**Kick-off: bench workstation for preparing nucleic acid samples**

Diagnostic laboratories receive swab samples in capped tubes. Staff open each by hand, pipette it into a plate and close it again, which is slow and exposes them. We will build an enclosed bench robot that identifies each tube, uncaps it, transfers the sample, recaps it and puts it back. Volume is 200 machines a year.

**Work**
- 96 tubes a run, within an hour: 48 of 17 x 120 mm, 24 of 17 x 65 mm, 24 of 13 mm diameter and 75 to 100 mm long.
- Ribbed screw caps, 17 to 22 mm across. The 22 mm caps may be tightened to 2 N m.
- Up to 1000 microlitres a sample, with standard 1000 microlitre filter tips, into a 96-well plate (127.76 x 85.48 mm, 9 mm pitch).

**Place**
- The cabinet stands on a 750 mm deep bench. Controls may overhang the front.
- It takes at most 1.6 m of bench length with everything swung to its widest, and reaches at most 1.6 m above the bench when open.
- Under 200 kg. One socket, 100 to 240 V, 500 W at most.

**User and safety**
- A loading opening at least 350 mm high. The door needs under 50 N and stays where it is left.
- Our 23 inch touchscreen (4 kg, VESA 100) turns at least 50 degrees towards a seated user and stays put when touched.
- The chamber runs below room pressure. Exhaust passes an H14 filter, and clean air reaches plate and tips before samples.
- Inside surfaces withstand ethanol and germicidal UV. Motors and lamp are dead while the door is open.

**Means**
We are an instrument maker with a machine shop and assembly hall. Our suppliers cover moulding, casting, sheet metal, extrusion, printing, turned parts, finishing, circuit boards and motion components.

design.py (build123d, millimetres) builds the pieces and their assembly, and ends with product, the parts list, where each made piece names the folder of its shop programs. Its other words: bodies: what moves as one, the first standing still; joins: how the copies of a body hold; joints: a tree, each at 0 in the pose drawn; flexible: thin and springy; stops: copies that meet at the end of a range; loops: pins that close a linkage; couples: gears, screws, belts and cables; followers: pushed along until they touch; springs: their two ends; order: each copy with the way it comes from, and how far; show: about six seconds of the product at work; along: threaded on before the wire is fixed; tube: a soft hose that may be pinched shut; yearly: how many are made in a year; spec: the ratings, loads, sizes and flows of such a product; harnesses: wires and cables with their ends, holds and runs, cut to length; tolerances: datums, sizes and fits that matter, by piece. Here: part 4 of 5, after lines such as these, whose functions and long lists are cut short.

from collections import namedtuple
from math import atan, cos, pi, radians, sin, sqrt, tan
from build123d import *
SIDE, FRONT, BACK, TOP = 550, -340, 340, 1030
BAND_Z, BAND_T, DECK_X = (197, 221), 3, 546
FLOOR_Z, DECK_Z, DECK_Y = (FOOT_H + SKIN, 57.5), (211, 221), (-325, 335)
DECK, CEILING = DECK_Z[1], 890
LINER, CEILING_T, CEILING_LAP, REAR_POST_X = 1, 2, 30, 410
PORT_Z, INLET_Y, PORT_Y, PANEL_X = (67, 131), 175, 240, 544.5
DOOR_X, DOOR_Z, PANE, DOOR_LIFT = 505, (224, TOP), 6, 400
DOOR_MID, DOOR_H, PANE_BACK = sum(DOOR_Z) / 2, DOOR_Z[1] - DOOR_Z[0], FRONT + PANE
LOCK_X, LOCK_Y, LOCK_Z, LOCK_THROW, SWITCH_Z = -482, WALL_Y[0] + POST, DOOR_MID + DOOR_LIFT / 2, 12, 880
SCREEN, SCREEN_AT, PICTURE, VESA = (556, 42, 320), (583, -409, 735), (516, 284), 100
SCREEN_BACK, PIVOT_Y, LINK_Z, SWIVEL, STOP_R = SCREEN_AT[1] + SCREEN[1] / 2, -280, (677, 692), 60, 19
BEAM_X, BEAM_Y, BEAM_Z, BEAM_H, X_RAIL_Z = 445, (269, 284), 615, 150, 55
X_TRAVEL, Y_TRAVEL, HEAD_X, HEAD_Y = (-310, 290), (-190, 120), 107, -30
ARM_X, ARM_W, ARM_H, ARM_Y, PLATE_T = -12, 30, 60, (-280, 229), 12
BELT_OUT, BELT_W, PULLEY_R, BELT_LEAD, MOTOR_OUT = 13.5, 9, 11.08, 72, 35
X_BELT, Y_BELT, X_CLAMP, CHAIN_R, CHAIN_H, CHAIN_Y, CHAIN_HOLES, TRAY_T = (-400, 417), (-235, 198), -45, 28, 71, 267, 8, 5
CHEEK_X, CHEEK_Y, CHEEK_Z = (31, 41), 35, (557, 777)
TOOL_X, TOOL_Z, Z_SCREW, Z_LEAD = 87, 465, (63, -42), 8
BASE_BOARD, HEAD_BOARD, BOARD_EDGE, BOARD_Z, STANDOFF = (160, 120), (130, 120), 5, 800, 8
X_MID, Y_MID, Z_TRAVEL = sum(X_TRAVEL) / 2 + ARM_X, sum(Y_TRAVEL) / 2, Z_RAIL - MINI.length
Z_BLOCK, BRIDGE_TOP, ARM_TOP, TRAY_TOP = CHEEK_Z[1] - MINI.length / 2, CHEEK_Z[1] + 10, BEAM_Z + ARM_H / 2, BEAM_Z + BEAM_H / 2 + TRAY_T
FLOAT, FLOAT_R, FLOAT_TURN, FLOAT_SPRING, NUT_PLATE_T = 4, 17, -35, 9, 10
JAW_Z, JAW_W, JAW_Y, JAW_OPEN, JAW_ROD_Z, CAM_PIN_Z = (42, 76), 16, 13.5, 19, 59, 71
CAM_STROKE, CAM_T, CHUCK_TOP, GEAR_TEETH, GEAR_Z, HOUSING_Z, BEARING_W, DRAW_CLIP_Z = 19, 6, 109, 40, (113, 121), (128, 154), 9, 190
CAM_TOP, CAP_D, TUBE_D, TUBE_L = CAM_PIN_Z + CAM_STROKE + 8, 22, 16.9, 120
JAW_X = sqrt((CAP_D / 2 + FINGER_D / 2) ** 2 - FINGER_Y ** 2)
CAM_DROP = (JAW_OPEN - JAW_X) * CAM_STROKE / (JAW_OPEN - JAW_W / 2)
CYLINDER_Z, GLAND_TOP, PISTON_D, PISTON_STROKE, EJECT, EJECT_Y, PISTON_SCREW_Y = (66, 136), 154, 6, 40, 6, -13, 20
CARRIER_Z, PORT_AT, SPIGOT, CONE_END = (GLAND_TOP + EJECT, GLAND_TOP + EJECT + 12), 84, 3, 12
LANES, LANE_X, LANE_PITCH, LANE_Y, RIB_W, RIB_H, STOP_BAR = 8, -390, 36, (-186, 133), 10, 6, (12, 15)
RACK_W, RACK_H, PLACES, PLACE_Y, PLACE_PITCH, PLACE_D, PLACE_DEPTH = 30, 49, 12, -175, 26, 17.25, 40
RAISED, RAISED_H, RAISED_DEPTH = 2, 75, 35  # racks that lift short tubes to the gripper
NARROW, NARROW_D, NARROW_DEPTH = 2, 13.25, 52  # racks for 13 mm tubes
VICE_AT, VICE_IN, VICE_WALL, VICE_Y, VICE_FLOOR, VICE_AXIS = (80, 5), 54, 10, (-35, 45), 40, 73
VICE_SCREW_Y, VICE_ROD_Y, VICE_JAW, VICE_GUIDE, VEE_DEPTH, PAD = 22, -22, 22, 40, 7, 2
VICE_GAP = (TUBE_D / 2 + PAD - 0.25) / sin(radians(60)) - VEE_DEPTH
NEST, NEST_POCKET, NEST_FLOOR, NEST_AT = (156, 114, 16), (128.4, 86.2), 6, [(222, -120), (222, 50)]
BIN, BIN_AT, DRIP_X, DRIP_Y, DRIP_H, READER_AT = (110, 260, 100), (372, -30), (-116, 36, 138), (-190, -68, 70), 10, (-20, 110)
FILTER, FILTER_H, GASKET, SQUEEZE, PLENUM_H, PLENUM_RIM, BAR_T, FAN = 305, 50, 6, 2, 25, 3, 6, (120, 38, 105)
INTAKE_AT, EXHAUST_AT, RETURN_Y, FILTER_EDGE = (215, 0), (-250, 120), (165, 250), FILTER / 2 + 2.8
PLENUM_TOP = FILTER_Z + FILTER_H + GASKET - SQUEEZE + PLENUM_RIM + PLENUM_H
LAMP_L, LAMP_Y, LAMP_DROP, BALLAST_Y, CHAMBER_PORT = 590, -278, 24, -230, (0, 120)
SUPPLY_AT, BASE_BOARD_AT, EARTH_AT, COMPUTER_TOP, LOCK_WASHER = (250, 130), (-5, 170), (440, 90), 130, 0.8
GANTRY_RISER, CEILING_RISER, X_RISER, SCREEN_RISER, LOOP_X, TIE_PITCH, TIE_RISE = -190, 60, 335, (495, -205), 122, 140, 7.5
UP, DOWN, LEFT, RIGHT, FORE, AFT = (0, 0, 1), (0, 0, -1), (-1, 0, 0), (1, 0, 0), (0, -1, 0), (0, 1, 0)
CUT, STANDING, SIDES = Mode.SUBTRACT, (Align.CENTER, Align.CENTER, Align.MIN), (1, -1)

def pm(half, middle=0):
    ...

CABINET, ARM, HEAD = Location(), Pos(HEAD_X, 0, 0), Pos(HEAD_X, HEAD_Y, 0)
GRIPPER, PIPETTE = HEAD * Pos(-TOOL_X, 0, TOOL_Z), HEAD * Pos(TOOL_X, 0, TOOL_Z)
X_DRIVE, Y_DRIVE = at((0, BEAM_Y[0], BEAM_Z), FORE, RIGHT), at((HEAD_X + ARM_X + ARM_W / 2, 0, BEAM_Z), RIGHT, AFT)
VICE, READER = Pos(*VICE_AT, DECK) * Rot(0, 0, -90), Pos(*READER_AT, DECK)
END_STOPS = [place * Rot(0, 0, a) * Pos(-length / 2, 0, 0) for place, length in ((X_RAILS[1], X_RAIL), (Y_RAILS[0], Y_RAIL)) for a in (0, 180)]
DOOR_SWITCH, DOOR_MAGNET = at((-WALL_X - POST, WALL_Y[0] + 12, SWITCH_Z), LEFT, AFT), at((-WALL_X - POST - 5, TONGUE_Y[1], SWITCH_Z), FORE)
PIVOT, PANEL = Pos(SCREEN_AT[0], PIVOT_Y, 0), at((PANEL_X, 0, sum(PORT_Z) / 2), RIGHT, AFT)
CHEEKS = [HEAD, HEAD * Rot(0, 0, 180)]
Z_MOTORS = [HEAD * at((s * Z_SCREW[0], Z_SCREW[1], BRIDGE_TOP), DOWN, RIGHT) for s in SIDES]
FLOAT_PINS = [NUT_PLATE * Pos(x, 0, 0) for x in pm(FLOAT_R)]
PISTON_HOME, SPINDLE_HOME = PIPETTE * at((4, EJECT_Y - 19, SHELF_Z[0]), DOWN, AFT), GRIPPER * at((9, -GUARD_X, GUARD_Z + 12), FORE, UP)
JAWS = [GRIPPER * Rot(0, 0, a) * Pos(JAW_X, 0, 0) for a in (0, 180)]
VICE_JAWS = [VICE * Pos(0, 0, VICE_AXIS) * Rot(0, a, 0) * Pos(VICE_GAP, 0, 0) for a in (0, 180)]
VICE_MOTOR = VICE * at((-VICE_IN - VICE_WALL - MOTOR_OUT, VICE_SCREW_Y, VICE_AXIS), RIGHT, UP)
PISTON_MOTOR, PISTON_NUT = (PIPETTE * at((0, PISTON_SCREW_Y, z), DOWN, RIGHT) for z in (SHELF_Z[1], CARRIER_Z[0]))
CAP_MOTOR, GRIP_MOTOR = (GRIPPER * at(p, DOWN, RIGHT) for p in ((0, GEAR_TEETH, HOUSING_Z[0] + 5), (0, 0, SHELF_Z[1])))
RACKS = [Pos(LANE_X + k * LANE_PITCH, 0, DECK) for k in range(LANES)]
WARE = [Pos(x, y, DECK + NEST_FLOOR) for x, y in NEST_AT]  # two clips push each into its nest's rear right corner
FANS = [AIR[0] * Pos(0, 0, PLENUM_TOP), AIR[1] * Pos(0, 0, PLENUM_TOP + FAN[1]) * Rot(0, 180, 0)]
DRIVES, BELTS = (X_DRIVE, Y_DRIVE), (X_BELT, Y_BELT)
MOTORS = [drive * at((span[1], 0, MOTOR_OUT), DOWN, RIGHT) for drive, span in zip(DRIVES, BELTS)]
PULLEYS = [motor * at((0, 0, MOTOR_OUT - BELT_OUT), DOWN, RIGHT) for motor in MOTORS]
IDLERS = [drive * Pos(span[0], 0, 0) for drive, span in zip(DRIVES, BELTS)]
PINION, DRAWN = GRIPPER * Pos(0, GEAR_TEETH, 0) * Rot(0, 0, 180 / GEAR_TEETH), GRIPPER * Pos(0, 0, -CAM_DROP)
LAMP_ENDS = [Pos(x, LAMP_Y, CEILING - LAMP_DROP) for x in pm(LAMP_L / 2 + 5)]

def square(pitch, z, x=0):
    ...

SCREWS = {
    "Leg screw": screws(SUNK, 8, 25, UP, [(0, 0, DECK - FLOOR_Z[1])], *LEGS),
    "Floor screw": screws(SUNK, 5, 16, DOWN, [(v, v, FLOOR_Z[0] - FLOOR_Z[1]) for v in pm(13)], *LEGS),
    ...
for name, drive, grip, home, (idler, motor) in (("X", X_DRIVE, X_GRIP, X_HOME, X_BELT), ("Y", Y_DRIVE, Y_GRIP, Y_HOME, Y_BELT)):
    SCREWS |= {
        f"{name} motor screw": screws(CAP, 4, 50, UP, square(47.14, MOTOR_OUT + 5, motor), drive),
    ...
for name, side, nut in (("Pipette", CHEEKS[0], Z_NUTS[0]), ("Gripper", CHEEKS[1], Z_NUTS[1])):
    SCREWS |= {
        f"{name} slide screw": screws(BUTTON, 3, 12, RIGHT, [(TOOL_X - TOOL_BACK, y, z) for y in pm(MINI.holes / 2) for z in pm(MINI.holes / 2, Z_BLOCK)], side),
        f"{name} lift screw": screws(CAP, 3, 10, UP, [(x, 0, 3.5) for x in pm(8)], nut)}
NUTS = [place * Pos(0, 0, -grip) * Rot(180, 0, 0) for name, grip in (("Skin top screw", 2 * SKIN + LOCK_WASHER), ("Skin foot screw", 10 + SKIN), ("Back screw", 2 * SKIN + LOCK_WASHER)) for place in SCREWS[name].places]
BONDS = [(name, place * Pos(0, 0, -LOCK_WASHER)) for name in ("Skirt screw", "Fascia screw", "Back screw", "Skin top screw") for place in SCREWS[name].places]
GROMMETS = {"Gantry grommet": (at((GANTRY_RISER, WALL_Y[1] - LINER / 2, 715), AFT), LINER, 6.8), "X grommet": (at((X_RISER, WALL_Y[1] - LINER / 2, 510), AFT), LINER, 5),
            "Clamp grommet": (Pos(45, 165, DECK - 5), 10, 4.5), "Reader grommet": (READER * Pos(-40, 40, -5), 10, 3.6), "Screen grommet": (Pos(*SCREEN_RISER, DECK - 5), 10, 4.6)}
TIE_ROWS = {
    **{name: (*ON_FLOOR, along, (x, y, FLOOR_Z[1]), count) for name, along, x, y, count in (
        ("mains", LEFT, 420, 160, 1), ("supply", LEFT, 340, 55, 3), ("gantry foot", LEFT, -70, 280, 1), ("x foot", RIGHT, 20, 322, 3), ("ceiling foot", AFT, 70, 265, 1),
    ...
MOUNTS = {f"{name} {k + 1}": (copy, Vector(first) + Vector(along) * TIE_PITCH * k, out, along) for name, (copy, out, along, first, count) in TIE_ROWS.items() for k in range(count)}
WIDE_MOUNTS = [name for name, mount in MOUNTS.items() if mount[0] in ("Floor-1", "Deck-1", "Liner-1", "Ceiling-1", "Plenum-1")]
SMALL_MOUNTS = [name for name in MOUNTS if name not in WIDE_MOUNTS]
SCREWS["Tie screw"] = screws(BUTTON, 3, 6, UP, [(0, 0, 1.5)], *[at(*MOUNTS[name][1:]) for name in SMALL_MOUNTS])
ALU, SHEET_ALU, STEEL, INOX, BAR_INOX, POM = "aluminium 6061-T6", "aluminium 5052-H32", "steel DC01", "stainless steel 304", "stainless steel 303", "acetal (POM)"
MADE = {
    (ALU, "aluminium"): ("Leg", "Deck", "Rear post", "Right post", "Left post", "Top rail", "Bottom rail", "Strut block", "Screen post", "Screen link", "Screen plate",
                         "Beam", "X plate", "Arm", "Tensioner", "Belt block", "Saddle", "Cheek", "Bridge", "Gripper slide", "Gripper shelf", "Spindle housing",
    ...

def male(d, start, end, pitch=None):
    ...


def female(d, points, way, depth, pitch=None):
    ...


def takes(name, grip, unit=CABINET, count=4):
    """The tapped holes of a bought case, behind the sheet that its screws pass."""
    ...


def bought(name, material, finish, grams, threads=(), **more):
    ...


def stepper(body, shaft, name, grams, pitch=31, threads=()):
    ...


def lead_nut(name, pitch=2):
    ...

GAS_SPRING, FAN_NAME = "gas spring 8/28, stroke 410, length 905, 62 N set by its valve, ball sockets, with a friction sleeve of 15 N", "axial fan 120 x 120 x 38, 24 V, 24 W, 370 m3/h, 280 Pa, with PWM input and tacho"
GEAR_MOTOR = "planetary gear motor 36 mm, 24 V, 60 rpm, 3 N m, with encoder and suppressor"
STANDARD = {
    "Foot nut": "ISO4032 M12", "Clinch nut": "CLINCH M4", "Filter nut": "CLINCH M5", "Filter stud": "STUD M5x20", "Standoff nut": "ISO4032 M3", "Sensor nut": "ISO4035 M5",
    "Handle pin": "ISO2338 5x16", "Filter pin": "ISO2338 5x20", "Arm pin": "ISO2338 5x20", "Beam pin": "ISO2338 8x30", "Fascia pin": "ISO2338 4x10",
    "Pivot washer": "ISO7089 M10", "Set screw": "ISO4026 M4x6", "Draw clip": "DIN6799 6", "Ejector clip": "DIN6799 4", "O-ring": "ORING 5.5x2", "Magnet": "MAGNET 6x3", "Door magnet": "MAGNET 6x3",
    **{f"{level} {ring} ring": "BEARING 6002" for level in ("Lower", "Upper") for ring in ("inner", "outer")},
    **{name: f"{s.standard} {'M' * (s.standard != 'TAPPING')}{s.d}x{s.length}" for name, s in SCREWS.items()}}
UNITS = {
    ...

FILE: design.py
    **{f"{name} belt": bought(f"timing belt HTD 3M, 9 wide, cut to {(2 * (span[1] - span[0]) + BELT_LEAD) // 3 * 3}", "rubber", "black rubber", 30, flexible=True) for name, span in zip("XY", BELTS)},
    "Belt clamp": bought("toothed clamp plate HTD 3M, 9 mm belt", ALU, "aluminium", 8),
    "Home sensor": bought("flat inductive proximity sensor 8 x 8 x 24, 24 V, NPN", "zinc", "black plastic", 8),
    **{f"{name} chain": bought(f"drag chain 10 x 15 inside, R 28, travel {ends[1] - ends[0]}", "PA6-GF30", "black plastic", 70) for name, ends in (("X", X_TRAVEL), ("Y", Y_TRAVEL))},
    "Chain end": bought("end bracket for a drag chain 10 x 15", "PA6-GF30", "black plastic", 2),
    **stepper("Z motor", "Z lead screw", "lead screw stepper motor 17 x 48 with power-off brake, Tr8 x 8, 300 long", (520, 110), threads=male(8, (0, 0, 3), (0, 0, 300), 2)),
    **stepper("Piston motor", "Piston lead screw", "lead screw stepper motor 17 x 34, Tr8 x 2, 80 long", (220, 32), threads=male(8, (0, 0, 3), (0, 0, 80), 2)),
    **stepper("Clamp motor", "Clamp motor shaft", "stepper motor NEMA 17 x 60, 0.65 N m, 2 A", (495, 5)),
    "Clamp lead screw": bought("twin lead screw Tr8 x 2, right and left hand, both ends stepped to 5, 135 long", INOX, "steel", 38,
                               [thread for s in SIDES for thread in male(8, (0, 0, 2 * s), (0, 0, s * (VICE_IN - 1.2)), 2)]),
    "Coupling": bought("beam coupling 16 x 20, bores 5, for set screws, 1 N m", ALU, "aluminium", 8, female(4, [(8, 0, z) for z in pm(5.5)], LEFT, 5.5)),
    "Screw bush": bought("flanged plain bush 5 x 7 x 5, flange 11, plastic", "PA6-GF30", "grey plastic", 0.2),
    "Clamp spacer": bought("aluminium spacer 6 x 3.2 x 35", ALU, "aluminium", 2),
    **stepper("Grip motor", "Grip plunger", "captive linear stepper actuator NEMA 17, stroke 19, lead 1, 450 N, self-locking", (240, 11)),
    "Z nut": lead_nut("flanged lead screw nut Tr8 x 8"),
    "Piston nut": lead_nut("flanged anti-backlash lead screw nut Tr8 x 2"),
    "Right clamp nut": lead_nut("flanged lead screw nut Tr8 x 2"),
    "Left clamp nut": lead_nut("flanged lead screw nut Tr8 x 2, left hand"),
    "Circlip": bought("shaft circlip DIN 471 15 x 1, groove 14.3 x 1.1", "spring steel", "blackened steel", 1, flexible=True),
    "Cap motor": bought(GEAR_MOTOR, "steel", "steel", 420, female(3, square(28 / sqrt(2), 0), DOWN, 7)),
    "Cap motor shaft": bought(GEAR_MOTOR, "steel", "steel", 12),
    "Pressure sensor": bought("miniature pressure sensor, M5 with seal, 5 V, 2 kPa each way", INOX, "steel", 12, male(5, (0, 0, 0), (0, 0, -5))),
    "Chamber sensor": bought("differential pressure sensor, M5 with seal, 5 V, 50 Pa each way", "PBT-GF30", "black plastic", 15, male(5, (0, 0, 0), (0, 0, -5))),
    "Barcode reader": bought("fixed barcode reader, 5 V 2 W, USB", "zinc", "black paint", 70, takes("Reader screw", 2, READER)),
    "HEPA filter": bought("HEPA filter H14, 305 x 305 x 50", "glass fibre in an aluminium frame", "white plastic", 900),
    "Fan frame": bought(FAN_NAME, "PBT-GF30", "black plastic", 250),
    "Fan rotor": bought(FAN_NAME, "PBT-GF30", "black plastic", 110),
    "Lamp holder": bought("lamp holder G13, quarter turn, with spring clips", "PC", "white plastic", 12, takes("Lamp screw", CEILING_T + LINER, LAMP_ENDS[1], 2)),
    "UV lamp": bought("germicidal UV-C lamp T8, 18 W, G13, 590 long", "quartz glass", "clear", 90),
    "Ballast": bought("electronic ballast 24 V for a UV lamp of 18 W", ALU, "aluminium", 120, takes("Ballast screw", CEILING_T)),
    "Sample tube": bought("capped sample tube 15 ml, filled", "PP medical", "white plastic", 18, prop=True),
    "Tip": bought("filter tip 1000 microlitres, 101 long", "PP medical", "clear", 1, prop=True),
    "Deep-well plate": bought("deep-well plate, 96 wells, SBS", "PP medical", "white plastic", 95, prop=True),
    "Tip rack": bought("tip rack, 96 places, SBS", "PP", "blue plastic", 110, prop=True)}
THREADS = {
    "Tip cone": male(6, (0, 0, CYLINDER_Z[0] + 2), (0, 0, CYLINDER_Z[0] + 7)), "Cylinder": female(6, [(0, 0, CYLINDER_Z[0])], UP, 9),
    "Piston": male(4, (0, 0, CARRIER_Z[0] + 1.5), (0, 0, CARRIER_Z[0] + 9)), "Carrier": female(4, [(0, 0, CARRIER_Z[0])], UP, 12),
    "Ejector rod": male(4, (0, 0, CYLINDER_Z[0] - 1.5), (0, 0, CYLINDER_Z[0] - 6.5)), "Ejector": female(4, [(0, EJECT_Y, CYLINDER_Z[0])], DOWN, 7),
    "Draw rod": male(4, (0, 0, CAM_TOP - 1.5), (0, 0, CAM_TOP - 7)), "Cam": female(4, [(0, 0, CAM_TOP)], DOWN, 8)}
COUNT = {name: len(s.places) for name, s in SCREWS.items()} | {"Rack": LANES - RAISED - NARROW, "Raised rack": RAISED, "Narrow rack": NARROW, "Magnet": LANES, "Fascia pin": 3} | dict.fromkeys((
    "Rear post", "Band", "Cleat", "Stile", "Door guide", "Strut block", "X rail", "X carriage", "Cheek", "Z rail", "Z carriage", "Z motor", "Z lead screw", "Jaw", "Jaw rod", "Cam pin",
    "Clamp jaw", "Clamp end", "Nest", "HEPA filter", "Lamp holder", "Filter stud", "Filter pin", "Beam pin", "Arm pin", "Cover standoff", "Float screw", "Float spring", "Bin end"), 2) | dict.fromkeys((
    "Leg", "Foot", "Foot nut", "Base standoff", "Head standoff", "Standoff nut", "Handle pin", "Pane sleeve", "Finger", "Clamp pad", "Clamp bush", "Clamp spacer", "Filter nut", "Nest clip"), 4)
TIES = {name: f"{piece}-{k}" for piece, names in (("Tie mount", WIDE_MOUNTS), ("Small tie mount", SMALL_MOUNTS)) for k, name in enumerate(names, 1)}


def of(*names):
    """All copies of the pieces named; a name with its number stands for itself."""
    return [copy for name in names for copy in ([name] if name[-1].isdigit() else [f"{name}-{k + 1}" for k in range(COUNT.get(name, 1))])]


def mounts_on(*names):
    """The steps that stick or screw the tie mounts on these copies."""
    steps = []
    for name, (copy, _, out, _) in MOUNTS.items():
        if copy in of(*names):
            screw = [f"Tie screw-{SMALL_MOUNTS.index(name) + 1}"] if name in SMALL_MOUNTS else []
            steps += [{"put": [piece], "from": out, "travel": 7} for piece in (TIES[name], *screw)]
    return steps


def put(way, travel, *names, **more):
    return [{"put": of(*names), "from": way, "travel": travel, **more}] + mounts_on(*names)


def start(name):
    return [{"put": of(name)}] + mounts_on(name)


def drive(*names, only=slice(None), clear=1):
    """Screws, one step for each way that they go in."""
    steps = []
    for name in names:
        ways = {}
        for copy, place in list(zip(of(name), SCREWS[name].places))[only]:
            ways.setdefault(tuple(round(v) for v in Plane(place).z_dir), []).append(copy)
        steps += [step for way, copies in ways.items() for step in put(way, SCREWS[name].length + clear, *copies)]
    return steps


def bond(way, *names):
    """Screws with their serrated washers."""
    return put(way, 5, *[f"Earth lock washer-{k}" for k, (name, _) in enumerate(BONDS, 2) if name in names]) + drive(*names)


def group(name, way, travel, steps, **more):
    return [{"group": name, "steps": steps}, {"put": ["@" + name], "from": way, "travel": travel, **more}]


def built(steps):
    return [copy for step in steps for copy in (built(step["steps"]) if "group" in step else step["put"]) if copy[0] != "@"]


def belt_drive(k, name, out):
    first = 4 * k - 3
    return (put(out, 10, *[f"Motor spacer-{first + n}" for n in range(4)])
            + group(f"{name} motor", out, 40, [{"put": [f"Axis motor-{k}", f"Axis motor shaft-{k}"]}] + put(tuple(-v for v in out), 25, f"Pulley-{k}") + put(tuple(Plane(PULLEYS[k - 1]).x_dir), 10, f"Set screw-{k}"))
            + drive(f"{name} motor screw") + put(out, 10, f"Tensioner-{k}") + drive(f"{name} tensioner screw") + put(out, 10, f"Idler hub-{k}", f"Idler wheel-{k}")
            + drive(f"{name} idler screw") + put(out, 10, f"Home sensor-{k}") + drive(f"{name} sensor screw") + [{"put": [f"{name} belt-1"], "in_place": "wound"}]
            + put(out, 30, f"Belt block-{k}") + put(out, 30, f"Belt clamp-{k}") + drive(f"{name} belt screw"))


def end_stops(out, *numbers):
    return [step for k in numbers for step in group(f"end stop {k}", out, 20, start(f"End stop-{k}") + put(tuple(Plane(END_STOPS[k - 1]).x_dir), 12, f"Buffer-{k}"))
            + drive("End stop screw", only=slice(2 * k - 2, 2 * k))]


def clamp_jaw(k, hand, back, face):
    """A jaw is run onto the twin screw from its own end."""
    return group(f"{hand.lower()} jaw", back, 75, start(f"Clamp jaw-{k}") + put(face, 15, f"Clamp bush-{2 * k - 1}") + put(back, 15, f"Clamp bush-{2 * k}") + put(back, 15, f"{hand} clamp nut")
                 + drive(f"{hand} jaw screw") + put(face, 10, f"Clamp pad-{2 * k - 1}") + put(face, 10, f"Clamp pad-{2 * k}"))


def filter_stack(k, out, back):
    four = slice(4 * k - 4, 4 * k)
    return (put(out, 140, f"Filter gasket-{k}") + put(out, 140, f"HEPA filter-{k}") + put(out, 90, f"Filter gasket-{k + 2}")
            + group(f"fan {k}", out, 90, start(f"Plenum-{k}") + put(out, 5, f"Fan frame-{k}", f"Fan rotor-{k}") + drive("Fan screw", only=four) + put(back, 5, f"Plenum rim-{k}"))
            + put(out, 45, f"Filter bar-{2 * k - 1}", f"Filter bar-{2 * k}") + drive("Filter screw", only=four))


def skin(name, way, more=()):
    s, high = way[0], "skin" in name
    nuts = [(f"Clinch nut-{k}", tuple(round(v) for v in Plane(nut).z_dir)) for k, nut in enumerate(NUTS, 1) if nut.position.X * s > 0 and (nut.position.Z > BAND_Z[0]) == high]
    return group(name, way, 60, start(name) + [step for nut, out in nuts for step in put(out, 5, nut)] + list(more)), [[nut, name + "-1", "press"] for nut, _ in nuts]


GRIPPER_STEPS = (
    start("Spindle housing") + put(DOWN, 15, "Lower inner ring", "Lower outer ring") + put(UP, 20, "Bearing spacer") + put(UP, 15, "Upper inner ring", "Upper outer ring")
    + put(UP, 30, "Cap motor", "Cap motor shaft") + drive("Cap motor screw") + put(DOWN, 20, "Pinion") + put(tuple(Plane(PINION).x_dir), 10, "Set screw-3")
    + put(DOWN, 50, "Spindle") + put(LEFT, 20, "Circlip") + put(DOWN, 25, "Gear guard") + drive("Guard screw") + put(FORE, 10, "Home sensor-6") + drive("Spindle sensor screw")
    + put(DOWN, 10, "Chuck") + drive("Chuck screw")
    + group("jaws", DOWN, 50, start("Cam") + put(DOWN, 30, "Jaw") + put(FORE, 30, "Cam pin") + put(DOWN, 10, "Finger"))
    + put(LEFT, 75, "Jaw rod-1") + put(RIGHT, 75, "Jaw rod-2") + put(UP, 110, "Draw rod") + put(UP, 40, "Grip spring") + put(LEFT, 15, "Draw clip") + put(UP, 10, "Thrust bearing")
    + put(RIGHT, 10, "Gripper slide") + drive("Housing screw")
    + group("grip motor", UP, 100, start("Gripper shelf") + put(UP, 50, "Grip motor", "Grip plunger") + drive("Grip motor screw")
            + put(DOWN, 15, "Float spring") + put(DOWN, 15, "Nut plate") + put(UP, 30, "Float screw") + put(DOWN, 15, "Z nut-2") + drive("Gripper lift screw"))
    + drive("Gripper shelf screw"))
PIPETTE_STEPS = (
    start("Cylinder") + put(DOWN, 10, "Tip cone") + put(AFT, 10, "Pressure sensor-1") + put(UP, 10, "O-ring") + put(UP, 5, "Gland") + drive("Gland screw")
    + put(DOWN, 70, "Ejector") + put(UP, 85, "Ejector rod") + put(UP, 30, "Ejector spring") + put(LEFT, 10, "Ejector clip")
    + group("piston", UP, 80, start("Carrier") + put(DOWN, 10, "Piston") + put(DOWN, 15, "Piston nut") + drive("Carrier screw"))
    + put(LEFT, 10, "Pipette slide") + drive("Cylinder screw")
    + group("piston motor", UP, 100, start("Pipette shelf") + put(UP, 85, "Piston motor", "Piston lead screw") + drive("Piston motor screw") + put(DOWN, 15, "Z nut-1") + drive("Pipette lift screw")
            + put(DOWN, 10, "Home sensor-5") + drive("Piston sensor screw"))
    + drive("Pipette shelf screw"))
HEAD_STEPS = (
    group("yoke", DOWN, 240, start("Saddle") + put(UP, 5, "Cheek") + drive("Saddle screw")) + drive("Y carriage screw", "Y belt block screw")
    + put(RIGHT, 10, "Z rail-1") + put(LEFT, 10, "Z rail-2") + drive("Z rail screw") + put(UP, 65, "Z carriage")
    + put(RIGHT, 10, "Home sensor-3") + put(LEFT, 10, "Home sensor-4") + drive("Z sensor screw")
    + group("pipette", RIGHT, 20, PIPETTE_STEPS) + drive("Pipette slide screw") + group("gripper", LEFT, 20, GRIPPER_STEPS) + drive("Gripper slide screw")
    + group("bridge", UP, 300, start("Bridge") + put(UP, 305, "Z motor-1", "Z lead screw-1") + put(UP, 305, "Z motor-2", "Z lead screw-2") + drive("Z motor screw")) + drive("Bridge screw")
    + group("board plate", AFT, 60, start("Board plate") + put(AFT, 10, "Head standoff", "Cover standoff") + put(FORE, 10, "Standoff nut") + put(DOWN, 5, "Chain end-2") + drive("Y link screw"))
    + drive("Board plate screw") + put(AFT, 5, "Head board") + drive("Head board screw"))
ARM_STEPS = (
    start("Arm") + put(AFT, 15, "Arm pin") + put(AFT, 15, "X plate") + drive("Arm screw") + put(DOWN, 10, "Y rail") + drive("Y rail screw") + put(FORE, 240, "Y carriage") + end_stops(DOWN, 3, 4)
    + belt_drive(2, "Y", RIGHT) + put(UP, 10, "Y chain") + drive("Y chain screw") + HEAD_STEPS)
GANTRY_STEPS = (
    start("Beam") + put(FORE, 10, "X rail") + drive("X rail screw") + put(LEFT, 495, "X carriage") + end_stops(FORE, 1, 2) + belt_drive(1, "X", FORE)
    + put(UP, 5, "Chain tray") + drive("Chain tray screw") + put(UP, 10, "X chain") + drive("X chain screw")
    + group("arm", FORE, 20, ARM_STEPS) + drive("X carriage screw", "X belt block screw")
    + group("chain arm", UP, 60, start("Chain arm") + put(DOWN, 5, "Chain end-1") + drive("X link screw")) + drive("Chain arm screw"))
CLAMP_STEPS = (
    start("Clamp end-1") + put(FORE, 10, "Screw bush-1") + put(FORE, 10, "Clamp body") + drive("Clamp end screw", only=slice(2, 4)) + put(AFT, 10, "Clamp spacer")
    + group("clamp motor", AFT, 40, [{"put": of("Clamp motor", "Clamp motor shaft")}] + put(FORE, 15, "Coupling") + put(UP, 10, "Set screw-4")) + drive("Clamp motor screw")
    + group("twin screw", FORE, 130, start("Clamp lead screw") + clamp_jaw(1, "Right", FORE, AFT) + clamp_jaw(2, "Left", AFT, FORE))
    + group("clamp end", FORE, 15, start("Clamp end-2") + put(AFT, 10, "Screw bush-2")) + drive("Clamp end screw", only=slice(2)) + put(FORE, 130, "Clamp rod") + put(UP, 10, "Set screw-5"))
DOOR_STEPS = (
    start("Bottom rail") + put(RIGHT, 15, "Stile-1") + put(LEFT, 15, "Stile-2") + put(UP, 65, "Top rail") + drive("Stile screw") + put(FORE, 5, "Pane") + put(FORE, 10, "Pane sleeve")
    + group("handle", FORE, 5, start("Handle bar") + put(RIGHT, 12, "Handle pin-1", "Handle pin-2") + put(LEFT, 12, "Handle pin-3", "Handle pin-4") + put(RIGHT, 10, "Right handle arm") + put(LEFT, 10, "Left handle arm"))
    + drive("Handle screw") + put(DOWN, 5, "Sill seal") + put(AFT, 5, "Door magnet"))
CEILING_STEPS = (
    start("Ceiling") + put(DOWN, 25, "Filter stud", "Filter nut") + put(DOWN, 5, "Reflector") + put(DOWN, 50, "Lamp holder") + drive("Lamp screw")
    + put(DOWN, 45, "UV lamp", turn={"at": tuple(LAMP_ENDS[0].position), "axis": RIGHT, "angle": 90})
    + put(UP, 140, "Ballast") + drive("Ballast screw") + put(UP, 140, "Chamber sensor") + put(DOWN, 5, "Sensor nut") + put(FORE, 5, "Header brush") + filter_stack(1, UP, DOWN))
SCREEN_STEPS = start("Screen link") + put(FORE, 5, "Screen plate") + drive("Link screw") + put(FORE, 5, "Touchscreen", "Touchscreen panel") + drive("Screen screw")
SKINS = [skin("Right skin", RIGHT, put(RIGHT, 10, "Snap bush")), skin("Left skin", LEFT),
         skin("Right skirt", RIGHT, put(RIGHT, 5, "Holder", "Cleat") + drive("Holder screw", "Cleat screw")), skin("Left skirt", LEFT)]
ORDER = (
    start("Floor") + put(UP, 5, "Leg") + drive("Floor screw") + put(DOWN, 5, "Foot nut") + put(DOWN, 50, "Foot")
    + put(UP, 5, "Strut block", "Power supply", "Computer") + drive("Strut block screw", "Supply screw", "Computer screw")
    + put(UP, 10, "Base standoff") + put(UP, 5, "Base board") + drive("Base board screw")
    + group("panel", UP, 90, start("Port panel") + put(RIGHT, 30, "Mains inlet")) + put(UP, 5, "Earth lock washer-1") + drive("Panel screw", "Earth screw")
    + group("deck", UP, 130, start("Deck") + put(UP, 5, "Rear post", "Right post", "Left post") + drive("Post screw") + put(UP, 15, "Clamp grommet", "Reader grommet", "Screen grommet", "Grille")
            + group("sill", FORE, 20, start("Sill") + put(DOWN, 10, "Fascia pin") + put(UP, 15, "Light board") + put(UP, 10, "Diffuser")) + drive("Sill screw")
            + put(AFT, 60, "Door lock", "Lock bolt") + put(LEFT, 5, "Door switch") + drive("Lock screw", "Door switch screw") + put(DOWN, 10, "Filter pin") + filter_stack(2, DOWN, UP))
    + drive("Leg screw") + group("liner", UP, 810, start("Liner") + put(AFT, 10, "Gantry grommet", "X grommet")) + drive("Liner screw", "Jamb screw") + put(FORE, 20, "Beam pin")
    + group("clamp", UP, 5, CLAMP_STEPS) + drive("Clamp screw") + put(UP, 75, "Clamp cover") + drive("Clamp cover screw")
    + put(UP, 10, "Lane plate", "Nest", "Fence") + put(UP, 15, "Nest clip") + group("rack stop", UP, 5, start("Rack stop") + put(FORE, 10, "Magnet"))
    + group("reader", UP, 5, start("Reader stand") + put(FORE, 5, "Barcode reader") + drive("Reader screw"))
    + drive("Lane screw", "Rack stop screw", "Nest screw", "Clip screw", "Fence screw", "Tray screw", "Reader foot screw")
    + group("gantry", FORE, 640, GANTRY_STEPS) + drive("Beam screw") + put(AFT, 50, "Board cover") + drive("Board cover screw")
    + [step for k, rack in enumerate(of("Rack", "Raised rack", "Narrow rack")) for step in group(f"rack {k + 1}", FORE, 470, start(rack) + drive("Keeper", only=slice(k, k + 1)))]
    + group("bin", UP, 10, start("Tip bin") + put(FORE, 5, "Bin end-1") + put(AFT, 5, "Bin end-2"))
    + put(UP, 15, "Drip tray", "Deep-well plate", "Tip rack") + put(UP, 45, "Sample tube-1") + put(DOWN, 15, "Tip")
    + put(FORE, 5, "Door guide") + drive("Guide screw") + group("door", UP, 860, DOOR_STEPS, aside={"Lock bolt-1": (0, LOCK_THROW, 0)})
    + put(RIGHT, 60, "Gas spring tube-1", "Gas spring rod-1") + put(LEFT, 60, "Gas spring tube-2", "Gas spring rod-2")
    + SKINS[0][0] + SKINS[1][0] + drive("Skin foot screw") + put(RIGHT, 65, "Screen post") + drive("Screen post screw", clear=5)
    + [{"put": [f"Door stop-{k}"], "path": [(-s * 20, 0, 0), (0, 40, 0), (0, 0, 360)]} for k, s in zip((1, 2), SIDES)] + drive("Right stop screw", "Left stop screw")
    + group("ceiling", UP, 185, CEILING_STEPS) + drive("Ceiling rear screw", "Ceiling right screw", "Ceiling left screw")
    + put(UP, 20, "Stop pin", "Friction washer") + group("screen", UP, 15, SCREEN_STEPS) + put(UP, 5, "Pivot washer") + put(UP, 5, "Disc spring") + put(UP, 55, "Pivot screw")
    + put(RIGHT, 50, "Band-1") + put(LEFT, 50, "Band-2") + SKINS[2][0] + SKINS[3][0] + [{"put": of("Fascia"), "path": [(0, 0, -6), (0, -30, 0)]}] + bond(DOWN, "Skirt screw", "Fascia screw")
    + put(AFT, 30, "Back") + bond(AFT, "Back screw") + drive("Back foot screw") + put(UP, 5, "Roof") + drive("Roof screw") + bond(UP, "Skin top screw"))

# What moves as one; a copy belongs to the last body that lists it
MOVING = {
    "door": built(DOOR_STEPS) + of("Gas spring tube-1", "Gas spring tube-2"), "bolt": of("Lock bolt"), "screen": built(SCREEN_STEPS),
    "arm": built(ARM_STEPS) + of("X carriage", "X carriage screw", "Belt block-1", "Belt clamp-1", "X belt screw", "X belt block screw", "Chain arm", "Chain arm screw", "Chain end-1", "X link screw")
    + built(mounts_on("Chain arm")),
    "head": built(HEAD_STEPS) + of("Y carriage", "Belt block-2", "Belt clamp-2", "Y belt screw", "Board cover", "Board cover screw"),
    "x motor": of("Axis motor shaft-1", "Pulley-1", "Set screw-1"), "x idler": of("Idler wheel-1"), "y motor": of("Axis motor shaft-2", "Pulley-2", "Set screw-2"), "y idler": of("Idler wheel-2"),
    "pipette": built(PIPETTE_STEPS) + of("Z carriage-1", "Pipette slide screw"), "pipette screw": of("Z lead screw-1"),
    "float": built(GRIPPER_STEPS) + of("Z carriage-2", "Gripper slide screw"), "gripper screw": of("Z lead screw-2"),
    "gripper": of("Z nut-2", "Gripper lift screw", "Nut plate", "Float screw", "Float spring"),
    "piston": of("Piston", "Carrier", "Piston nut", "Carrier screw"), "piston screw": of("Piston lead screw"), "ejector": of("Ejector", "Ejector rod", "Ejector clip"),
    "spindle": of("Spindle", "Lower inner ring", "Upper inner ring", "Bearing spacer", "Circlip", "Chuck", "Chuck screw", "Grip spring"), "pinion": of("Cap motor shaft", "Pinion", "Set screw-3"),
    "plunger": of("Grip plunger"), "cam": of("Cam", "Draw rod", "Draw clip", "Thrust bearing"),
    "right finger": of("Jaw-1", "Finger-1", "Finger-2", "Jaw rod-1", "Cam pin-1"), "left finger": of("Jaw-2", "Finger-3", "Finger-4", "Jaw rod-2", "Cam pin-2"),
    "clamp screw": of("Clamp lead screw", "Coupling", "Clamp motor shaft", "Set screw-4", "Set screw-5"),
    "right jaw": of("Clamp jaw-1", "Right clamp nut", "Right jaw screw", "Clamp pad-1", "Clamp pad-2", "Clamp bush-1", "Clamp bush-2"),
    "left jaw": of("Clamp jaw-2", "Left clamp nut", "Left jaw screw", "Clamp pad-3", "Clamp pad-4", "Clamp bush-3", "Clamp bush-4"), "supply fan": of("Fan rotor-1"), "exhaust fan": of("Fan rotor-2"),
    "rack": of("Rack-1", "Keeper-1"), "tube": of("Sample tube-1"), "tip": of("Tip"),
    "plate": of("Deep-well plate"), "tips": of("Tip rack"), "bin": of("Tip bin", "Bin end"), "tray": of("Drip tray")}
OWNER = {copy: body for body, copies in MOVING.items() for copy in copies}


# Wiring
def header(board, *refs):
    return {ref: {"board": f"{board} board-1", "ref": ref, "keyed": "a printed sleeve"} for ref in refs}


def end(name, by, point, out, across=UP, **more):
    return {"on": of(name)[0], "by": by, "at": point, "out": out, "row": across, **more}


def terminals(*ys):
    """Forks under the power supply's screws."""
    pins = {pin: (SUPPLY_AT[0] + 100, SUPPLY_AT[1] + y, FLOOR_Z[1] + 17) for pin, y in zip("123", ys)}
    return end("Power supply", "fork M4", tuple(sum(map(Vector, pins.values()), Vector()) / len(pins)), RIGHT, pins=pins)


def port(by, x, y):
    return end("Computer", by, (x, y, COMPUTER_TOP), UP, RIGHT)


def wires(source, target, nets, size, amps, first=1, onto=1):
    colours = dict.fromkeys(("+24V", "VIN", "VHEAD", "VAUX", "VFAN", "VFRONT", "VLOGIC"), "red") | {"+5V": "orange", "GND": "black", "L": "brown", "N": "blue", "PE": "green-yellow"}
    return [[net, f"{source}.{first + k}", f"{target}.{onto + k}", f"{size} {colours.get(net.split('>')[0], ('white', 'grey', 'violet', 'blue')[k % 4])}", amps] for k, net in enumerate(nets.split())]


def coils(name):
    return " ".join(f"{name}_{side}" for side in ("A1", "A2", "B1", "B2"))


def fan_wires(plug, k):
    return wires(plug, "fan", "VFAN GND", "AWG22", 1) + wires(plug, "fan", f"TACH{k} FAN{k}", "AWG26", 0.01, 3, 3)


def run(*via, cover="braid", **more):
    """The name of a row of ties stands for all of its ties in turn."""
    stops = []
    for stop in via:
        stops += [item for k in range(TIE_ROWS[stop][-1]) for item in (TIE_PITCH + 0.2, f"{stop} {k + 1}")][1:] if stop in TIE_ROWS else [stop]
    return {"via": stops, **({"cover": cover} if cover else {}), **more}


def bare(*via):
    return run(*via, cover=None)


def harness(name, after, ends, runs, breakouts=(), **content):
    holds = {hold: {"tie": TIES[hold], "at": tuple(point + Vector(out) * TIE_RISE), "along": along} for hold, (_, point, out, along) in MOUNTS.items() if any(hold in way["via"] for way in runs)}
    holds |= {hold: {"by": of(hold)[0], "at": tuple(place.position), "along": tuple(Plane(place).z_dir)} for hold, (place, _, _) in GROMMETS.items() if any(hold in way["via"] for way in runs)}
    return {"name": name, "after": of(after)[-1], "ends": ends, "holds": holds | {fork: {"at": point, "along": along} for fork, point, along in breakouts}, "runs": runs, **content}


HARNESSES = [
    harness("Mains", "Earth screw",
            {"psu": terminals(38, 28.5, 19), "inlet": end("Mains inlet", "spade 4.8", (PANEL_X - 32, INLET_Y, sum(PORT_Z) / 2), LEFT, pitch=12), "earth": end("Earth screw", "ring M4", (*EARTH_AT, FLOOR_Z[1] + LOCK_WASHER), AFT)},
            [bare("psu", 65, "mains", 95, "inlet"), bare("mains", 100, (455, 140, 66), "earth")],
            wires=wires("inlet", "psu", "L N", "0.75 mm2", 4) + wires("inlet", "earth", "PE", "0.75 mm2", 0, 3) + wires("earth", "psu", "PE", "0.75 mm2", 0, 1, 3)),
    harness("Board supply", "Earth screw", {"psu": terminals(-38, -28.5)} | header("Base", "J1"),
            [bare("psu", 90, (382, 75, 72), "supply", 155, (40, 85, 95), (62, 135, 112), "J1")], wires=wires("psu", "J1", "VIN GND", "AWG16", 8)),
    harness("Computer supply", "Earth screw", {"psu": terminals(-9.5, 0), "pc": port("pluggable 5.08 2", 470, 215)},
            [run("psu", 220, (390, 130, 110), (440, 195, 175), "pc", cover="twisted")], wires=wires("psu", "pc", "+24V GND", "AWG16", 2.5)),
    harness("Bus", "Leg screw", header("Base", "J2") | {"pc": port("pluggable 3.81 3", 470, 240)}, [run("J2", 170, "bus", 130, "pc", cover="twisted")], wires=wires("J2", "pc", "BUS_A BUS_B GND", "AWG24", 0.1)),
    harness("Front", "Leg screw", header("Base", "J10") | {"strip": {"board": "Light board-1", "ref": "J1"}},
            [run("J10", 155, (-78, 100, 185), "front", 165, (380, -225, 200), "light", 95, (408, -315, 178), "strip", cover="twisted")], wires=wires("J10", "strip", "VFRONT>+24V LIGHT>GND", "AWG24", 0.2)),
    harness("Exhaust", "Leg screw", header("Base", "J13") | {"fan": end("Fan frame-2", "lead", (EXHAUST_AT[0] + FAN[0] / 2, 95, DECK_Z[0] - PLENUM_TOP - 26), RIGHT, AFT)},
            [run("J13", 110, (-65, 105, 102), "exhaust", 85, "fan")], wires=fan_wires("J13", 2)),
    harness("Clamp", "Clamp screw", header("Base", "J5") | {"motor": end("Clamp motor", "JST XH 4", tuple((VICE_MOTOR * Pos(0, 21.2, -50)).position), LEFT)},
            [run("J5", 170, (30, 175, 165), "Clamp grommet", 105, (48, 162, 275), "motor")], wires=wires("J5", "motor", coils("CLAMP"), "AWG22", 2)),
    harness("Reader", "Reader foot screw", {"pc": port("USB-A", 500, 215), "usb": end("Barcode reader", "USB-C", tuple((READER * Pos(-20, -14, 85)).position), LEFT)},
            [bare("usb", 135, (-82, 120, 295), (-60, 148, 250), "Reader grommet", 135, (-40, 135, 180), "reader", 155, "pc")], cables=[{"kind": "USB cable", "d": 3.5, "from": "pc", "to": "usb", "amps": 0.4}]),

    harness("Screen", "Pivot screw", {"pc": port("USB-C", 525, 215), "usb": end("Touchscreen", "USB-C", (SCREEN_AT[0], SCREEN_BACK, SCREEN_AT[2] - 105), AFT, RIGHT)},
            [bare("pc", 110, "screen", 105, (495, -178, 183), "Screen grommet", 130, "screen riser", 135, (495, -250, 515), "post", 218, (510, -276, 598), (SIDE, PIVOT_Y + 4, 608), (590, -305, 615), "usb")],
            cables=[{"kind": "USB cable", "d": 4.5, "from": "pc", "to": "usb", "amps": 1.5}]),
    harness("X drive", "Beam screw", header("Base", "J3", "J7") | {"motor": end("Axis motor-1", "JST XH 4", (X_BELT[1], 195, BEAM_Z - 28.2), DOWN, RIGHT), "sensor": end("Home sensor-1", "lead", (271, 265, 616), RIGHT)},
            [bare("J3", 85, "root"), bare("J7", 95, "root"), run("root", 110, (-10, 310, 85), "x foot", 250, (338, 305, 110), "x riser", 110, (X_RISER, 305, 485), "X grommet", 24, "fork"),
             run("fork", 145, "motor"), bare("fork", 65, "beam", 95, "sensor")],
            [("root", (-25, 265, 130), AFT), ("fork", (X_RISER, 262, 512), FORE)], wires=wires("J3", "motor", coils("X"), "AWG22", 2) + wires("J7", "sensor", "VAUX GND X_HOME", "AWG26", 0.02)),
    harness("Gantry", "Beam screw",
            header("Base", "J4", "J6", "J8") | header("Head", "J1") | {"motor": end("Axis motor-2", "JST XH 4", (HEAD_X + 80, Y_BELT[1], BEAM_Z + 28.2), UP, AFT), "sensor": end("Home sensor-2", "lead", (HEAD_X + 7, Y_TRAVEL[1] + 26, 616), AFT)},
            [bare("J4", 65, "fork"), bare("J6", 55, "fork"), bare("J8", 80, "fork"),
             run("fork", 75, "gantry foot", 255, (-170, 295, 110), "gantry riser", 80, (GANTRY_RISER, 306, 695), "Gantry grommet", 115, (-165, 263, 708), "x chain"), run("x chain", 476, (150, CHAIN_Y, 757), "x chain end", chain=True),
             run("x chain end", 100, (0, CHAIN_Y, 764), (-6, CHAIN_Y, 782), (10, CHAIN_Y, 786), "chain arm top", 115, (62, 250, 782), (67, 222, 768), "chain arm", 135, (80, 205, 672), "arm"), run("arm 2", 326, (95, -110, 709), "y chain end", chain=True),
             run("y chain end", 95, (95, 25, 714), (95, 52, 735), "J1"), run("chain arm", 180, (100, 212, 685), (170, 200, 680), "motor"), bare("chain arm", 160, (85, 205, 685), (113, 175, 655), (114, 162, 630), "sensor")],
            [("fork", (-12, 262, 98), (-0.6, 0.8, 0))], wires=wires("J4", "motor", coils("Y"), "AWG22 flex", 2) + wires("J8", "sensor", "VAUX GND Y_HOME", "AWG26 flex", 0.02)
            + wires("J6", "J1", "VHEAD>+24V GND", "AWG20 flex", 3) + wires("J6", "J1", "BUS_A BUS_B VLOGIC", "AWG22 flex", 0.1, 3, 3)),
    *[harness(f"{name} lift", "Head board screw", header("Head", ref) | {"motor": end(f"Z motor-{k}", "JST PH 6", (HEAD_X + s * Z_SCREW[0], HEAD_Y - 20.8, 850), AFT, RIGHT)},
              [run(ref, 125, (HEAD_X + s * 44, 40, 861), (HEAD_X + s * 46, 28, 871), (HEAD_X + s * 48, 6, 872), "motor")], wires=wires(ref, "motor", coils(axis), "AWG24", 1.5) + wires(ref, "motor", "+24V BRAKE", "AWG24", 0.2, 5, 5))
      for name, axis, ref, k, s in (("Pipette", "ZP", "J2", 1, 1), ("Gripper", "ZG", "J3", 2, -1))],
    *[harness(f"{name} home", "Head board screw", header("Head", ref) | {"sensor": end(f"Home sensor-{k}", "lead", (HEAD_X + s * 45, HEAD_Y + 21, 745), DOWN, AFT)},
              [bare(ref, 75, (HEAD_X + s * 42, 38, 742), (HEAD_X + s * 44, 28, 734), (HEAD_X + s * 45, 6, 733), "sensor")], wires=wires(ref, "sensor", f"VLOGIC GND {axis}_HOME", "AWG24", 0.02))
      for name, axis, ref, k, s in (("Pipette", "ZP", "J8", 3, 1), ("Gripper", "ZG", "J9", 4, -1))],
    harness("Pipette", "Head board screw",
            header("Head", "J4", "J6", "J10") | {"motor": end("Piston motor", "JST PH 4", (HEAD_X + TOOL_X, HEAD_Y - 1.2, 715), FORE, RIGHT), "home": end("Home sensor-5", "lead", tuple((PISTON_HOME * Pos(-12, 0, 4)).position), FORE, RIGHT),
                                                 "sensor": end("Pressure sensor", "lead", (HEAD_X + TOOL_X + 6, HEAD_Y + 34, TOOL_Z + PORT_AT), RIGHT)},
            [bare("J4", 90, "fork"), bare("J6", 27, "fork"), bare("J10", 26, "fork"),
             run("fork", 120, (180, 2, 800), (200, -10, 800), (226, -3, 785), "pipette loop", 355, (229, -3, 590), (229, -32, 560), (229, -62, 590), "pipette shelf", 75, (215, -58, 714), "motor"),
             bare("pipette shelf", 160, (228, -47, 705), (227, -31, 683), "cylinder", 65, "sensor"), bare("pipette shelf", 100, (222, -80, 705), (205, -94, 682), "home")],
            [("fork", (179, 24, BOARD_Z), FORE)],
            wires=wires("J4", "motor", coils("PISTON"), "AWG24 flex", 1) + wires("J6", "sensor", "+5V GND TIP", "AWG26 flex", 0.01) + wires("J10", "home", "VLOGIC GND PISTON_HOME", "AWG26 flex", 0.02)),
    harness("Gripper", "Head board screw",
            header("Head", "J5", "J7", "J11") | {"grip": end("Grip motor", "JST PH 4", (HEAD_X - TOOL_X, HEAD_Y - 21.2, 715), FORE, RIGHT), "home": end("Home sensor-6", "lead", tuple((SPINDLE_HOME * Pos(12, 0, 4)).position), UP, RIGHT),
                                                 "cap": end("Cap motor", "JST PH 6", tuple((CAP_MOTOR * Pos(-8, 10, -110.5)).position), UP, RIGHT)},
            [bare("J5", 90, "fork"), bare("J7", 29, "fork"), bare("J11", 26, "fork"),
             run("fork", 120, (34, 2, 800), (14, -10, 800), (-12, -3, 785), "gripper loop", 355, (-15, -3, 590), (-15, -32, 560), (-15, -62, 590), "gripper shelf", 70, (0, -72, 714), "grip"),
             run("gripper shelf", 115, (-10, -40, 722), (5, -14, 732), "cap"), bare("gripper shelf", 160, (-14, -50, 703), (-14, -38, 683), (0, -50, 640), "home")],
            [("fork", (35, 24, BOARD_Z), FORE)], wires=wires("J5", "grip", coils("GRIP"), "AWG24 flex", 1.4) + wires("J7", "cap", "CAP_A CAP_B", "AWG24 flex", 1.2)
            + wires("J7", "cap", "+5V GND ENC_A ENC_B", "AWG26 flex", 0.02, 3, 3) + wires("J11", "home", "VLOGIC GND INDEX", "AWG26 flex", 0.02)),
    harness("Lamp", "Ballast screw",
            {"ballast": end("Ballast", "spring", (0, BALLAST_Y - 18, CEILING + 16), FORE, RIGHT, pitch=4)}
            | {f"holder {k}": end(f"Lamp holder-{k}", "spring", (x, LAMP_Y, CEILING - LINER), UP, RIGHT, pitch=3) for k, x in enumerate(pm(LAMP_L / 2 + 5), 1)},
            [run("ballast", 110, f"lamp {k}", 85, f"holder {k}", cover="sleeve") for k in (1, 2)],
            wires=wires("ballast", "holder 1", "HOT_1 HOT_2", "AWG22 600 V", 0.4) + wires("ballast", "holder 2", "COLD_1 COLD_2", "AWG22 600 V", 0.4, 3)),
    harness("Ceiling", "Ceiling left screw",
            header("Base", "J9", "J11", "J12", "J14") | {"fan": end("Fan frame-1", "lead", tuple((FANS[0] * Pos(-45, FAN[0] / 2, 12)).position), AFT, RIGHT)}
            | {"sensor": end("Chamber sensor", "lead", (*CHAMBER_PORT, CEILING + 24), UP, RIGHT), "ballast": end("Ballast", "spring", (25, BALLAST_Y + 18, CEILING + 16), AFT, RIGHT, pitch=4)}
            | {"lock": end("Door lock", "lead", (LOCK_X, LOCK_Y + 70, LOCK_Z), AFT, RIGHT), "switch": end("Door switch", "lead", tuple((DOOR_SWITCH * Pos(12, 0, 4)).position), AFT)},
            [bare("J9", 70, "fork"), bare("J11", 120, "fork"), bare("J12", 110, "fork"), bare("J14", 100, "fork"),
             run("fork", 115, "ceiling foot", 245, (66, 305, 110), "ceiling riser", 180, (55, 296, 915), (40, 275, 936), "roof", 170, "ballast"), bare("roof 1", 135, "sensor"),
             run("roof 1", 225, (120, 180, 955), "plenum", 62, "fan"), run("roof 3", 170, (-5, -115, 902), "door", 145, (-425, -140, 925), (-452, -140, 935), "door drop", 100, "lock"),
             bare("door drop", 165, (-475, -165, 865), (-494, -230, 878), "switch")],
            [("fork", (45, 185, 130), (0.6, 0.8, 0))], wires=wires("J9", "ballast", "VAUX LAMP", "AWG22", 0.9) + wires("J14", "sensor", "+5V GND AIR", "AWG26", 0.01) + fan_wires("J12", 1)
            + wires("J11", "lock", "VFRONT LOCK VFRONT BOLT", "AWG24", 0.3) + wires("J11", "switch", "VFRONT DOOR", "AWG24", 0.02, 5))]


def joint(kind, name, on, place, axis, span=None, **more):
    return {"name": name, "type": kind, "on": on, "moves": name, "at": tuple(place.position), "axis": axis, **({"range": span} if span else {}), **more}


def turns(span, lead):
    return sorted(360 * end / lead for end in span)


def act(name, moved, span, grip, place, by, curve):
    return {"act": name, "joint": moved, "from": span[0], "to": span[1], "grip": of(grip)[0], "at": tuple(place.position), "hold": "Deck-1", "by": by, "curve": curve, "source": "worked"}


def joins(how, *pairs):
    return [[a, b, how] for first, second in pairs for a in of(first) for b in of(second)]


X_RANGE, Y_RANGE, Z_RANGE = [end - HEAD_X for end in X_TRAVEL], [end - HEAD_Y for end in Y_TRAVEL], (-Z_TRAVEL, 0)
GRIP_RANGE, JAW_RANGE, PISTON_RANGE = (-CAM_DROP, CAM_STROKE - CAM_DROP), (JAW_W / 2 - JAW_X, JAW_OPEN - JAW_X), (-EJECT, PISTON_STROKE)
VICE_RANGE, LIFT_OUT, OPEN = (-VICE_GAP, VICE_IN - VICE_GUIDE - VICE_GAP), 60, {"bolt": LOCK_THROW, "door": DOOR_LIFT}
TO_TUBE = (LANE_X + TOOL_X - HEAD_X) * 360 / BELT_LEAD, (PLACE_Y - HEAD_Y) * 360 / BELT_LEAD, (DECK + RACK_H - PLACE_DEPTH + TUBE_L - 10 - TOOL_Z) * 360 / Z_LEAD
TO_WELL = (NEST_AT[0][0] + 4.5 - TOOL_X - HEAD_X) * 360 / BELT_LEAD, (NEST_AT[0][1] + 4.5 - HEAD_Y) * 360 / BELT_LEAD

product = {
    "name": "Benchtop sample transfer workstation for nucleic acid preparation",
    "yearly": 200,
    "pieces": {name: {"folder": name.lower().replace(" ", "_"), "material": material, "finish": finish, "threads": THREADS.get(name, []), **({"flexible": True} if name == "Nest clip" else {})}
               for (material, finish), names in MADE.items() for name in names}
    | {name: {"bought": size} for name, size in STANDARD.items()} | UNITS
    | {name: {"bought": STANDARD[name], "material": "stainless steel A2"} for name in SCREWS if name != "Keeper"},  # the keepers are plain steel, for the magnets
    "bodies": {"frame": of("Floor")} | {body: [copy for copy in copies if OWNER[copy] == body] for body, copies in MOVING.items()},
    # The pane and the bands are bonded with foam tape; silicone seals the liner to deck and ceiling, and the diffuser, grille and plenum rims; the layers aren't drawn
    "joins": joins("glue", ("Band", "Deck"), ("Liner", "Deck"), ("Ceiling", "Liner"), ("Grille", "Deck"), ("Door magnet", "Stile-2"), ("Plenum rim-1", "Plenum-1"), ("Plenum rim-2", "Plenum-2"),
                   ("Diffuser", "Sill"), ("Light board", "Sill"), ("Magnet", "Rack stop"), ("Pane", "Stile"), ("Pane", "Top rail"), ("Pane", "Bottom rail"),
                   ("Sill seal", "Bottom rail"), ("Header brush", "Ceiling"), ("Filter gasket-1", "Ceiling"), ("Filter gasket-2", "Deck"), ("Filter gasket-3", "HEPA filter-1"),
                   ("Filter gasket-4", "HEPA filter-2"), *[(f"Handle pin-{k}", "Right handle arm" if k < 3 else "Left handle arm") for k in range(1, 5)],
                   *[(f"Clamp pad-{k + 1}", f"Clamp jaw-{k // 2 + 1}") for k in range(4)], *[(TIES[name], MOUNTS[name][0]) for name in WIDE_MOUNTS])
    + joins("press", ("Handle pin", "Handle bar"), ("Stop pin", "Screen post"), ("Filter stud", "Ceiling"), ("Filter nut", "Ceiling"), ("Filter pin", "Deck"), ("Arm pin", "Arm"), ("Fascia pin", "Sill"),
            ("Clamp rod", "Clamp end"), ("Lower outer ring", "Spindle housing"), ("Upper outer ring", "Spindle housing"), ("Lower inner ring", "Spindle"), ("Upper inner ring", "Spindle"),
            *[(f"{piece}-{k + 1}", f"{jaw}-{k // 2 + 1}") for piece, jaw in (("Finger", "Jaw"), ("Clamp bush", "Clamp jaw")) for k in range(4)],
            *[(f"{pin}-{k}", f"{seat}-{k}") for pin, seat in (("Jaw rod", "Jaw"), ("Cam pin", "Jaw"), ("Beam pin", "Rear post"), ("Screw bush", "Clamp end")) for k in (1, 2)])
    + [join for _, pressed in SKINS for join in pressed] + joins("weld", ("Bin end", "Tip bin"))
    + joins("snap", ("Mains inlet", "Port panel"), ("UV lamp", "Lamp holder"), ("Snap bush", "Right skin"), ("Gantry grommet", "Liner"), ("X grommet", "Liner"), ("Clamp grommet", "Deck"), ("Reader grommet", "Deck"), ("Screen grommet", "Deck"))
    + joins("magnet", *[(f"Keeper-{k + 1}", f"Magnet-{k + 1}") for k in range(1, LANES)]),
    "joints": [
        joint("slide", "bolt", "frame", Pos(LOCK_X, LOCK_Y, LOCK_Z), AFT, (0, LOCK_THROW), holds_by=of("Lock bolt", "Door lock")),
        joint("slide", "door", "frame", Pos(0, PANE_BACK, DOOR_MID), UP, (0, DOOR_LIFT), after={"bolt": LOCK_THROW}, holds_by=of("Gas spring tube-1", "Gas spring rod-1")),
        joint("hinge", "screen", "frame", PIVOT * Pos(0, 0, LINK_Z[0]), UP, (0, SWIVEL), holds_by=of("Friction washer", "Screen link")),
        joint("hinge", "x motor", "frame", MOTORS[0], FORE, turns(X_RANGE, BELT_LEAD)),
        joint("hinge", "x idler", "frame", IDLERS[0], FORE),
        joint("slide", "arm", "frame", X_DRIVE * Pos(HEAD_X + ARM_X, 0, 0), RIGHT, X_RANGE),
        joint("hinge", "y motor", "arm", MOTORS[1], RIGHT, turns(Y_RANGE, BELT_LEAD)),
        joint("hinge", "y idler", "arm", IDLERS[1], RIGHT),
        joint("slide", "head", "arm", HEAD * Pos(ARM_X, 0, CHEEK_Z[0]), AFT, Y_RANGE),
        *[link for k, name in enumerate(("pipette", "gripper")) for link in (
            joint("hinge", f"{name} screw", "head", Z_MOTORS[k], DOWN, turns(Z_RANGE, Z_LEAD), holds_by=of(f"Z lead screw-{k + 1}", f"Z motor-{k + 1}")),
            joint("slide", name, "head", CHEEKS[k] * Pos(CHEEK_X[1], 0, Z_BLOCK), UP, Z_RANGE))],
        joint("hinge", "piston screw", "pipette", PISTON_MOTOR, DOWN, turns(PISTON_RANGE, 2), after={"tip": 12}),
        joint("slide", "piston", "pipette", PIPETTE * Pos(0, 0, GLAND_TOP), UP, PISTON_RANGE),
        joint("slide", "ejector", "pipette", PIPETTE * Pos(0, EJECT_Y, CYLINDER_Z[0]), DOWN, (0, EJECT)),
        joint("slide", "float", "gripper", FLOAT_PINS[0], UP, (0, FLOAT), after={"gripper screw": -360}),
        joint("hinge", "pinion", "float", CAP_MOTOR, UP),
        joint("hinge", "spindle", "float", GRIPPER * Pos(0, 0, HOUSING_Z[0]), UP),
        joint("slide", "plunger", "float", GRIP_MOTOR, DOWN, GRIP_RANGE),
        joint("slide", "cam", "spindle", GRIPPER * Pos(0, 0, HOUSING_Z[0]), DOWN, GRIP_RANGE, holds_by=of("Thrust bearing", "Grip plunger")),
        joint("slide", "right finger", "spindle", JAWS[0] * Pos(0, 0, JAW_ROD_Z), RIGHT, JAW_RANGE),
        joint("slide", "left finger", "spindle", JAWS[1] * Pos(0, 0, JAW_ROD_Z), LEFT, JAW_RANGE),
        joint("hinge", "clamp screw", "frame", VICE_MOTOR, AFT, turns(VICE_RANGE, 2)),
        joint("slide", "right jaw", "frame", VICE_JAWS[0] * Pos(0, VICE_ROD_Y, 0), FORE, VICE_RANGE),
        joint("slide", "left jaw", "frame", VICE_JAWS[1] * Pos(0, VICE_ROD_Y, 0), AFT, VICE_RANGE),
        joint("hinge", "supply fan", "frame", FANS[0], UP),
        joint("hinge", "exhaust fan", "frame", FANS[1], UP),
        joint("slide", "rack", "frame", RACKS[0], FORE, (0, LANE_Y[1] - LANE_Y[0]), comes_out=True, after=OPEN, holds_by=of("Keeper-1", "Magnet-1")),
        joint("slide", "tube", "rack", RACKS[0] * Pos(0, PLACE_Y, RACK_H), UP, (0, PLACE_DEPTH + 20), comes_out=True, holds_by="hand", after=OPEN),
        joint("slide", "tip", "pipette", PIPETTE * Pos(0, 0, CONE_END), DOWN, (0, 12), holds_by=of("Tip", "Tip cone"), comes_out=True),
        *[joint("slide", name, "frame", place, UP, (0, LIFT_OUT), comes_out=True, holds_by="hand", after=OPEN) for name, place in (("plate", WARE[0]), ("tips", WARE[1]), ("bin", Pos(*BIN_AT, DECK)), ("tray", SCREWS["Tray screw"].places[0]))]],
    "stops": [{"joint": name, "at": value, "between": of(a, b)} for name, value, a, b in (
        ("door", 0, "Sill seal", "Diffuser"), ("door", DOOR_LIFT, "Bottom rail", "Door stop-1"), ("screen", 0, "Screen link", "Stop pin"), ("screen", SWIVEL, "Screen link", "Stop pin"),
        ("arm", X_RANGE[0], "X carriage-2", "Buffer-1"), ("arm", X_RANGE[1], "X carriage-2", "Buffer-2"), ("head", Y_RANGE[0], "Y carriage", "Buffer-3"), ("head", Y_RANGE[1], "Y carriage", "Buffer-4"),
        ("pipette", 0, "Z carriage-1", "Bridge"), ("pipette", -Z_TRAVEL, "Z carriage-1", "Saddle"), ("gripper", 0, "Z carriage-2", "Bridge"), ("gripper", -Z_TRAVEL, "Z carriage-2", "Saddle"),
        ("float", 0, "Gripper shelf", "Nut plate"), ("float", FLOAT, "Gripper shelf", "Float screw-1"),
        ("piston", -EJECT, "Carrier", "Gland"), ("piston", PISTON_STROKE, "Carrier", "Pipette shelf"), ("ejector", 0, "Ejector", "Cylinder"),
        ("right jaw", VICE_RANGE[0], "Clamp jaw-1", "Clamp jaw-2"), ("right jaw", VICE_RANGE[1], "Clamp jaw-1", "Clamp end-2"), ("rack", 0, "Rack-1", "Rack stop"),
        ("tube", 0, "Sample tube-1", "Rack-1"), ("plate", 0, "Deep-well plate", "Nest-1"), ("tips", 0, "Tip rack", "Nest-2"), ("bin", 0, "Tip bin", "Deck"), ("tray", 0, "Drip tray", "Deck"))],
